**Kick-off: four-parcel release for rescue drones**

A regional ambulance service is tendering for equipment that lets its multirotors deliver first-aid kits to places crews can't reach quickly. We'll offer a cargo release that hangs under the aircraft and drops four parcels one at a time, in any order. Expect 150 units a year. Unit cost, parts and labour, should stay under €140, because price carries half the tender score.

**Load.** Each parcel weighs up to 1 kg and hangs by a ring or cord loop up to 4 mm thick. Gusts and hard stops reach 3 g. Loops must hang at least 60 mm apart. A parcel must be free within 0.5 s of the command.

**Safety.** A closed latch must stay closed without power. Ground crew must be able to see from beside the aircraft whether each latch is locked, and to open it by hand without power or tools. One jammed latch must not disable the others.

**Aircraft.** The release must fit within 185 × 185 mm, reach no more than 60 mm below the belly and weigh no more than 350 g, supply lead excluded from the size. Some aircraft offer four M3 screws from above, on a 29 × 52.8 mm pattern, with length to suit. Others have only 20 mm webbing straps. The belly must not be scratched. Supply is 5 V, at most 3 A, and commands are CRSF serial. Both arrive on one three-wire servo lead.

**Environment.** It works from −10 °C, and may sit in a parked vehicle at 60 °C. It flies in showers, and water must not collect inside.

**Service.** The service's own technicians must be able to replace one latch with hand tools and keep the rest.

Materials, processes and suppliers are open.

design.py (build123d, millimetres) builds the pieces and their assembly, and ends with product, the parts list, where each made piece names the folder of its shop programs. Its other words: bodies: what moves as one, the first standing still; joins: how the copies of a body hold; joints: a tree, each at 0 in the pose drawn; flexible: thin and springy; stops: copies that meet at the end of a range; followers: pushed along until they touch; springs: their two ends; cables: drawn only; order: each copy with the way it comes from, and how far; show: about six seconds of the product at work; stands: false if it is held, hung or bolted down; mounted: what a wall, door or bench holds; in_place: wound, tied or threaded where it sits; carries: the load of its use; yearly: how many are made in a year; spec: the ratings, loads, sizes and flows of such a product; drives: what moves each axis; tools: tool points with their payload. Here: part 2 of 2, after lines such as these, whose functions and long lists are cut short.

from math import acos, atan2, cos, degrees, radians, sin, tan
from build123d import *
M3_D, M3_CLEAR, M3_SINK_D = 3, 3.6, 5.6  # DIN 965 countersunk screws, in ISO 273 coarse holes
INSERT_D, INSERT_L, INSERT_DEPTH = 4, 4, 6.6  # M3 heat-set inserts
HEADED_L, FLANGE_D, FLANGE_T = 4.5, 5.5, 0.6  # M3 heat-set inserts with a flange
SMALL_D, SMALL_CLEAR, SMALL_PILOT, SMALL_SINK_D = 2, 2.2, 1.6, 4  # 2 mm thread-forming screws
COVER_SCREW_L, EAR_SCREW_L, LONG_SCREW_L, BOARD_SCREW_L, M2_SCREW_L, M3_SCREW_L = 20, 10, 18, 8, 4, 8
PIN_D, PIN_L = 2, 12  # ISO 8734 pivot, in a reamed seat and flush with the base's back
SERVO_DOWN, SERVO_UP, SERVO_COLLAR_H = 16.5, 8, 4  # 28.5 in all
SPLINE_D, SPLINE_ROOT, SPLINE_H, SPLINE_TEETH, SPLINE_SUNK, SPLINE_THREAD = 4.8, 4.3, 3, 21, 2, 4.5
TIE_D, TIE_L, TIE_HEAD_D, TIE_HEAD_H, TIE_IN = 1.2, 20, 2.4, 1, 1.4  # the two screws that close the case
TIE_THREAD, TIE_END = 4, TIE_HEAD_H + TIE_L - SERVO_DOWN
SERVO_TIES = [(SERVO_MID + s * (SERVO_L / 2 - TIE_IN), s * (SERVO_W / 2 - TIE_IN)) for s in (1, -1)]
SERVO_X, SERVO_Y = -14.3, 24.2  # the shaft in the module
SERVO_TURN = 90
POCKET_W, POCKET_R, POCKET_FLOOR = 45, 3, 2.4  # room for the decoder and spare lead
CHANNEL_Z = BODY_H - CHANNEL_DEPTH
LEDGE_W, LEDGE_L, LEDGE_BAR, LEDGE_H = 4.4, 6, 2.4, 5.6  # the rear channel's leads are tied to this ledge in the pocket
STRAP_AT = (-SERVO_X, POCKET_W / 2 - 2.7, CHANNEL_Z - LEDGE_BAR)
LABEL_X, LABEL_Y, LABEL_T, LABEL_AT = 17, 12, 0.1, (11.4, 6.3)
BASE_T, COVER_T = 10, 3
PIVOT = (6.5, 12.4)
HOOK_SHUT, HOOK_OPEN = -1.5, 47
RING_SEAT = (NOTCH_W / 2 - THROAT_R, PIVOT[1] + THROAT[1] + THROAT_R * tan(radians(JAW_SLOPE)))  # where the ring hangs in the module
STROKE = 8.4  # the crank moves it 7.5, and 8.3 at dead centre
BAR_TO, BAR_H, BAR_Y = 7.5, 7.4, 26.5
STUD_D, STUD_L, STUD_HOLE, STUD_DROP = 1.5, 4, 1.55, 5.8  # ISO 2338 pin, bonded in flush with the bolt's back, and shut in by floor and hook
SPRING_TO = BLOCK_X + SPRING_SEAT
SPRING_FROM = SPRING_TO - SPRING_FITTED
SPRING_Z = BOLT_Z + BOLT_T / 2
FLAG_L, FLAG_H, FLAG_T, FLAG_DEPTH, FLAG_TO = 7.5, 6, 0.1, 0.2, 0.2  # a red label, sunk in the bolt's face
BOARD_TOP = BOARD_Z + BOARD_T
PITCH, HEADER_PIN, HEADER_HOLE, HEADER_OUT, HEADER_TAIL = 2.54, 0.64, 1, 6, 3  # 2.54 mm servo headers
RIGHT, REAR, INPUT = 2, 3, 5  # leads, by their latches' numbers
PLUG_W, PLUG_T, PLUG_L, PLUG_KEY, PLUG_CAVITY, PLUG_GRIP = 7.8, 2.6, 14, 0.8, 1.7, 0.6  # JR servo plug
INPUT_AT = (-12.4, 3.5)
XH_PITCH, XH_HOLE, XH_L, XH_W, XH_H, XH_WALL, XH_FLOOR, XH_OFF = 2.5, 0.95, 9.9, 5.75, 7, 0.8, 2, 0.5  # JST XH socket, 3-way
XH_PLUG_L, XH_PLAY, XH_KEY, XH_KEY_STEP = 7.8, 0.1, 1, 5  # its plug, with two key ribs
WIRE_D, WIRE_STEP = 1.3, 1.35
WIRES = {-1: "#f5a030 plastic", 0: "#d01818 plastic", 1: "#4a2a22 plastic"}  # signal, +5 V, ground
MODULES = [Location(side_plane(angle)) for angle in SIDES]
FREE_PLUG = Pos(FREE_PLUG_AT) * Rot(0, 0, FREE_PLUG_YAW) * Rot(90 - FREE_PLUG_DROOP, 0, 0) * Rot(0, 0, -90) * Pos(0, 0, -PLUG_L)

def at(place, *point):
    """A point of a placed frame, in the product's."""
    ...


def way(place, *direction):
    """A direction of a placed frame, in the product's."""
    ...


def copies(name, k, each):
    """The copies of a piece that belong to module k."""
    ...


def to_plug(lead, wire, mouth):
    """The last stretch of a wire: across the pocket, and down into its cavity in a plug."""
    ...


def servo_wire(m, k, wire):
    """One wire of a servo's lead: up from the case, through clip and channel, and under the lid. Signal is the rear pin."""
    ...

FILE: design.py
def input_wire(wire):
    """One wire of the input lead: from the free plug, over the rear servo's lead, and through the cable tie. Signal is the front pin."""
    lying = CHANNEL_Z + 1.5 * WIRE_STEP
    run = [((24.5, 68, 41.7), (-0.3, -1, -0.05)), ((19.3, 54.4, 40.2), (-0.3, -1, -0.25)), ((17, 42, 37.4), (-0.1, -1, -0.25)),
           ((16.4, 30.5, 34.3), (-0.1, -1, -0.15)), *(((STRAP_AT[0], POCKET_W / 2 - inside, lying), (0, -1, 0)) for inside in (1, LEDGE_L))]
    start = [["frame", at(FREE_PLUG, 0, -wire * PITCH, PLUG_L + h), way(FREE_PLUG, 0, 0, 1)] for h in (-1.5, 0.5)]
    mouth = Pos(INPUT_AT) * Pos(0, wire * XH_PITCH, BOARD_TOP + XH_FLOOR + XH_PLUG_L)
    return start + [["frame", [x - wire * WIRE_STEP, y, z], list(d)] for (x, y, z), d in run] + to_plug(INPUT, wire, mouth)


LATCHES = list(enumerate(MODULES, 1))
GREY = "#b4b5b3 plastic"
SERVO_UNIT = "hobby servo micro 13 g, metal gears, 0.18 N m, 4.8 to 6 V, 0.8 A"


def latch_steps(k, m):
    """A module is built and tried flat on the bench, then hung on the body by its three cover screws."""
    out, inward = way(m, 0, 0, 1), way(m, 0, 0, -1)
    return [
        {"group": f"sprung bolt {k}", "steps": [
            {"put": [f"Bolt-{k}"]},
            {"put": [f"Stud-{k}"], "from": out, "travel": 10},
            {"put": [f"Flag-{k}"], "from": out, "travel": 10},
            {"put": [f"Spring-{k}"], "from": way(m, 1, 0, 0), "travel": 20}]},  # wholly into its bore, and the keeper pin goes through in front of it
        {"group": f"crank {k}", "steps": [
            {"put": [f"Servo horn-{k}"]},
            {"put": [f"Crank pin-{k}"], "from": inward, "travel": 10},
            {"put": [f"Crank nut-{k}"], "from": out, "travel": 10}]},
        {"group": f"drive {k}", "steps": [
            {"put": [f"Servo case-{k}", f"Servo output-{k}"]},
            {"put": copies("Servo tie", k, 2), "from": out, "travel": 25},
            {"put": [f"Latch cover-{k}"], "from": inward, "travel": 20},
            {"put": [f"Ear screw-{k}"], "from": out, "travel": 30},
            {"put": [f"@crank {k}"], "from": inward, "travel": 10},  # with the servo powered to "closed", on the tooth nearest the cover's tick
            {"put": [f"Horn screw-{k}"], "from": inward, "travel": 10}]},
        {"group": f"module {k}", "steps": [
            {"put": [f"Latch base-{k}"]},
            {"put": [f"Pivot pin-{k}"], "from": out, "travel": 15},
            {"put": [f"@sprung bolt {k}"], "from": out, "travel": 15},  # the keeper pin enters the floor, and holds the bolt at home
            {"put": [f"Hook-{k}"], "from": out, "travel": 15},
            {"put": [f"@drive {k}"], "from": out, "travel": 15},
            {"put": [f"Long screw-{k}"], "from": out, "travel": 40}]},  # then the keeper pin is drawn from behind, and the spring seats
        {"put": [f"@module {k}"], "from": out, "travel": 15},
        {"put": copies("Cover screw", k, 3), "from": out, "travel": 25},
    ]


def from_above(names, travel):
    return {"put": names, "from": [0, 0, 1], "travel": travel}


product = {
    "name": "Four-channel servo cargo release for multirotors",
    "yearly": 150,
    "pieces": {
        "Body": {"folder": "body", "material": "PETG", "finish": GREY},
        "Pocket lid": {"folder": "pocket_lid", "material": "PETG", "finish": GREY},
        "Mounting plate": {"folder": "mounting_plate", "material": "PETG", "finish": GREY},
        "Pad": {"folder": "pad", "material": "foam", "finish": "black foam"},  # closed-cell EVA with its own adhesive
        "Latch base": {"folder": "latch_base", "material": "PETG", "finish": GREY},
        "Latch cover": {"folder": "latch_cover", "material": "PETG", "finish": GREY},
        "Bolt": {"folder": "bolt", "material": "PETG", "finish": GREY},
        "Hook": {"folder": "hook", "material": "PETG", "finish": "#2c2c2a plastic"},
        "Plug guide": {"folder": "plug_guide", "material": "PETG", "finish": GREY},
        "Spring": {"folder": "spring", "material": "stainless steel 304", "finish": "steel"},
        "Decoder board": {"folder": "decoder_board", "material": "FR4", "finish": "green"},
        "Servo case": {"bought": SERVO_UNIT, "material": "polycarbonate", "finish": "#26221f plastic", "grams": 12.3,
                       "threads": [{"male": False, "d": TIE_D, "pitch": 0.25, "from": [*p, TIE_END - TIE_THREAD], "to": [*p, TIE_END + 1]} for p in SERVO_TIES]},
        "Servo output": {"bought": SERVO_UNIT, "material": "brass", "finish": "brass", "grams": 0.7,
                         "threads": [{"male": False, "d": SMALL_D, "pitch": 0.4, "from": [0, 0, SERVO_UP + SERVO_COLLAR_H + SPLINE_H],
                                      "to": [0, 0, SERVO_UP + SERVO_COLLAR_H + SPLINE_H - SPLINE_THREAD]}]},
        "Servo tie": {"bought": f"pan head screw M{TIE_D}x{TIE_L}, cross recess", "material": "steel", "finish": "nickel", "grams": 0.2,
                      "threads": [{"male": True, "d": TIE_D, "pitch": 0.25, "from": [0, 0, TIE_THREAD - TIE_L], "to": [0, 0, -TIE_L]}]},
        "Pivot pin": {"bought": f"hardened dowel pin {PIN_D} m6 x {PIN_L}, stainless C1, ISO 8734", "material": "hardened stainless steel 420", "finish": "ground steel", "grams": 0.34},
        "Stud": {"bought": f"ISO2338 {STUD_D}x{STUD_L}", "material": "stainless steel 303", "finish": "steel"},
        "Servo horn": {"bought": "servo horn, single arm, 21 teeth, as sold with the servo", "material": "pa66", "finish": "black plastic", "grams": 0.16},
        "Horn screw": {"bought": f"pan head screw M2x{M2_SCREW_L}, cross recess, with locking patch", "material": "steel", "finish": "nickel", "grams": 0.2,
                       "threads": [{"male": True, "d": SMALL_D, "pitch": 0.4, "from": [0, 0, 0], "to": [0, 0, -M2_SCREW_L]}]},
        "Crank pin": {"bought": f"ISO4762 M2x{M2_SCREW_L}"},  # with a smooth head
        "Crank nut": {"bought": "ISO4032 M2"},  # set with a thread locker for plastics
        "Ear screw": {"bought": f"TAPPING 2x{EAR_SCREW_L}", "finish": "blackened steel"},
        "Long screw": {"bought": f"TAPPING 2x{LONG_SCREW_L}", "finish": "blackened steel"},
        "Cover screw": {"bought": f"WOOD 2x{COVER_SCREW_L}", "finish": "blackened steel"},
        "Board screw": {"bought": f"TAPPING 2x{BOARD_SCREW_L}"},
        "Frame screw": {"bought": f"countersunk screw DIN 965 M3x{M3_SCREW_L}, cross recess, with locking patch", "material": "steel", "finish": "blackened steel", "grams": 0.5,
                        "threads": [{"male": True, "d": M3_D, "pitch": 0.5, "from": [0, 0, (M3_D - M3_SINK_D) / 2], "to": [0, 0, -M3_SCREW_L]}]},
        "Insert": {"bought": f"INSERT M3x{INSERT_L}"},
        "Headed insert": {"bought": f"flanged heat-set insert M3 x {HEADED_L}, flange {FLANGE_D} x {FLANGE_T}", "material": "brass", "finish": "brass", "grams": 0.27,
                          "threads": [{"male": False, "d": M3_D, "pitch": 0.5, "from": [0, 0, HEADED_L], "to": [0, 0, 0]}]},
        "Header": {"bought": "pin header 1x3, 2.54 mm pitch, straight, 3 A", "material": "brass pins in PBT", "finish": "black plastic", "grams": 0.18},
        "Plug": {"bought": "JR servo plug, 3-way, 2.54 mm pitch, crimp contacts, 3 A", "material": "PA6", "finish": "#3c4446 plastic", "grams": 0.4},
        "Input socket": {"bought": "JST XH header B3B-XH-A, 3-way, shrouded and keyed, 3 A", "material": "brass pins in PA66", "finish": "white plastic", "grams": 0.35},
        "Input plug": {"bought": "JST XH plug XHP-3, 3-way, crimp contacts, 3 A", "material": "pa66", "finish": "white plastic", "grams": 0.35},
        "Cable tie": {"bought": "cable tie 2.5 x 100, nylon, 80 N", "material": "pa66", "finish": "black plastic", "grams": 0.1, "flexible": True},
        "Label": {"bought": f"self-adhesive label {LABEL_X} x {LABEL_Y}", "material": "PET", "finish": "white plastic", "grams": 0.03},
        "Flag": {"bought": f"self-adhesive label {FLAG_L} x {FLAG_H}, red", "material": "PET", "finish": "#d01818 plastic", "grams": 0.01},
    },
    "bodies": {"frame": ["Body-1"],
               **{f"crank {k}": [f"{piece}-{k}" for piece in ("Servo output", "Servo horn", "Horn screw", "Crank pin", "Crank nut")] for k, m in LATCHES},
               **{f"bolt {k}": [f"Bolt-{k}", f"Stud-{k}", f"Flag-{k}"] for k, m in LATCHES},
               **{f"hook {k}": [f"Hook-{k}"] for k, m in LATCHES}},
    "joins": [["Pad-1", "Mounting plate-1", "glue"], ["Label-1", "Latch base-1", "glue"], ["Label-1", "Latch cover-1", "glue"],
              ["Cable tie-1", "Body-1", "tie"], *[[f"{piece}-{k}", f"Bolt-{k}", "glue"] for k, m in LATCHES for piece in ("Stud", "Flag")],
              *[[name, "Body-1", "press"] for name in copies("Insert", 1, 4)],
              *[[name, "Mounting plate-1", "press"] for name in copies("Headed insert", 1, 4)],
              *[[name, "Decoder board-1", "solder"] for name in [*copies("Header", 1, 4), "Input socket-1"]],
              # A plug holds by its three sprung contacts and pulls off by hand
              *[[f"Plug-{n}", f"Header-{n}", "press"] for n in range(1, 5)], ["Input plug-1", "Input socket-1", "press"]],
    # The servo could turn 180 degrees. The decoder uses 90 of them, the same for every latch and with no trim: a horn that is
    #   half a tooth (8.6 degrees) off moves the bolt 7 to 7.9, and the pin stays on its face for 80 degrees beyond "open".
    "joints": [joint for k, m in LATCHES for joint in (
        {"name": f"servo {k}", "type": "hinge", "on": "frame", "moves": f"crank {k}", "at": at(m, SERVO_X, SERVO_Y, BASE_T), "axis": way(m, 0, 0, -1), "range": [0, SERVO_TURN]},
        {"name": f"bolt {k}", "type": "slide", "on": "frame", "moves": f"bolt {k}", "at": at(m, 0, BAR_Y, SPRING_Z), "axis": way(m, 1, 0, 0), "range": [0, STROKE]},
        {"name": f"hook {k}", "type": "hinge", "on": "frame", "moves": f"hook {k}", "at": at(m, *PIVOT, SPRING_Z), "axis": way(m, 0, 0, 1), "range": [HOOK_SHUT, HOOK_OPEN]})],
    "stops": [{"joint": f"{piece.lower()} {k}", "at": end, "between": [f"{piece}-{k}", f"Latch base-{k}"]}
              for k, m in LATCHES for piece, end in (("Bolt", 0), ("Bolt", STROKE), ("Hook", HOOK_SHUT), ("Hook", HOOK_OPEN))],
    # The parcel keeps the hook on the bolt's nose. If a cord or rubber loop sticks to the jaw, the stud drives the hook, 4 degrees behind.
    "followers": [follower for k, m in LATCHES for follower in (
        {"joint": f"bolt {k}", "between": [f"Bolt-{k}", f"Crank pin-{k}"], "toward": -1},
        {"joint": f"hook {k}", "between": [f"Hook-{k}", f"Bolt-{k}"], "toward": 1})],
    "springs": [{"copy": f"Spring-{k}", "from": [f"bolt {k}", at(m, SPRING_FROM, BAR_Y, SPRING_Z)], "to": ["frame", at(m, SPRING_TO, BAR_Y, SPRING_Z)]} for k, m in LATCHES],
    "drives": [{"joint": f"servo {k}", "by": [f"Servo case-{k}", f"Servo output-{k}"], "rated": 0.09, "peak": 0.18, "speed": 600, "brake": False} for k, m in LATCHES],
    "tools": [{"on": f"Hook-{k}", "at": at(m, *RING_SEAT, SPRING_Z), "payload_kg": 1} for k, m in LATCHES],
    # +5 V rail: from the aircraft by Plug-5 and the input lead (3 A) to J5, through the resettable fuse F1 (holds 1.5 A, trips at 3 A),
    #   and on through F2 to F5 (hold 0.35 A, trip at 0.7 A), one for each servo, to J1 to J4. A servo takes 0.25 A moving. Stalled it
    #   takes 0.75 A behind its fuse, which cuts that servo alone; all four stalled take 3 A until their fuses trip.
    # +3.3 V rail: from regulator U2, ahead of the servos' fuses, 10 mA, for the microcontroller U1 alone.
    # Servos 1, 4, 3, 2 (front, left, rear, right): each has its H-bridge and feedback potentiometer in its case, and is reached
    #   by its own lead from J1, J2, J3, J4: orange 50 Hz pulses from U1, red +5 V, brown ground.
    # Commands: CRSF on the input lead's orange wire to U1's UART. There is no brake or stop button. Without power a closed
    #   latch stays closed on its spring, and an open one stays open on its crank. A latch is locked when no red shows in its window.
    # U1's program is no part of this design. It must move one latch at a time, also when it closes them on loss of the signal,
    #   and stop a servo's pulses a second after its move, which switches the motor off.
    "cables": [*[{"d": WIRE_D, "finish": colour, "through": servo_wire(m, k, wire)} for k, m in LATCHES for wire, colour in WIRES.items()],
               *[{"d": WIRE_D, "finish": colour, "through": input_wire(wire)} for wire, colour in WIRES.items()]],
    "order": [
        {"put": ["Body-1"]},
        from_above(copies("Insert", 1, 4), 10),
        *[step for k, m in LATCHES for step in latch_steps(k, m)],
        {"group": "decoder", "steps": [{"put": ["Decoder board-1"]}, from_above([*copies("Header", 1, 4), "Input socket-1"], 10)]},
        from_above(["@decoder"], 40),
        from_above(["Plug guide-1"], 40),
        from_above(copies("Board screw", 1, 4), 40),
        from_above([*copies("Plug", 1, 4), "Input plug-1"], 30),  # each servo's lead is first pushed sideways under its clip
        {"put": ["Cable tie-1"], "in_place": "tied"},
        from_above(["Pocket lid-1"], 10),
        {"group": "plate", "steps": [{"put": ["Mounting plate-1"]}, {"put": copies("Headed insert", 1, 4), "from": [0, 0, -1], "travel": 10}]},
        from_above(["@plate"], 10),
        from_above(copies("Frame screw", 1, 4), 20),
        from_above(["Pad-1", "Label-1"], 10),
        from_above(["Plug-5"], 10),  # it comes crimped on the input lead, and hangs free until it is plugged into the aircraft
    ],
    "show": [{"move": {f"servo {k}": angle}, "seconds": 0.75} for angle in (SERVO_TURN, 0) for k, m in LATCHES],
    "carries": [{"on": [f"Hook-{k}"], "newtons": 10} for k, m in LATCHES],
    "stands": False,
    "mounted": ["Mounting plate-1"],
    "spec": {"size": [164, None, 50], "grams": 300, "volts": 5,  # 164 both ways, but the free lead stands out at the rear
             "loads": [{"on": f"Hook-{k}", "newtons": 30, "way": [0, 0, -1], "at": at(m, *RING_SEAT, SPRING_Z)} for k, m in LATCHES],  # 1 kg at 3 g
             "work": [{"drive": f"servo {k}", "by": "motor", "out": f"bolt {k}", "travel": 7.4, "newtons": 10, "rated": 180} for k, m in LATCHES]},
}
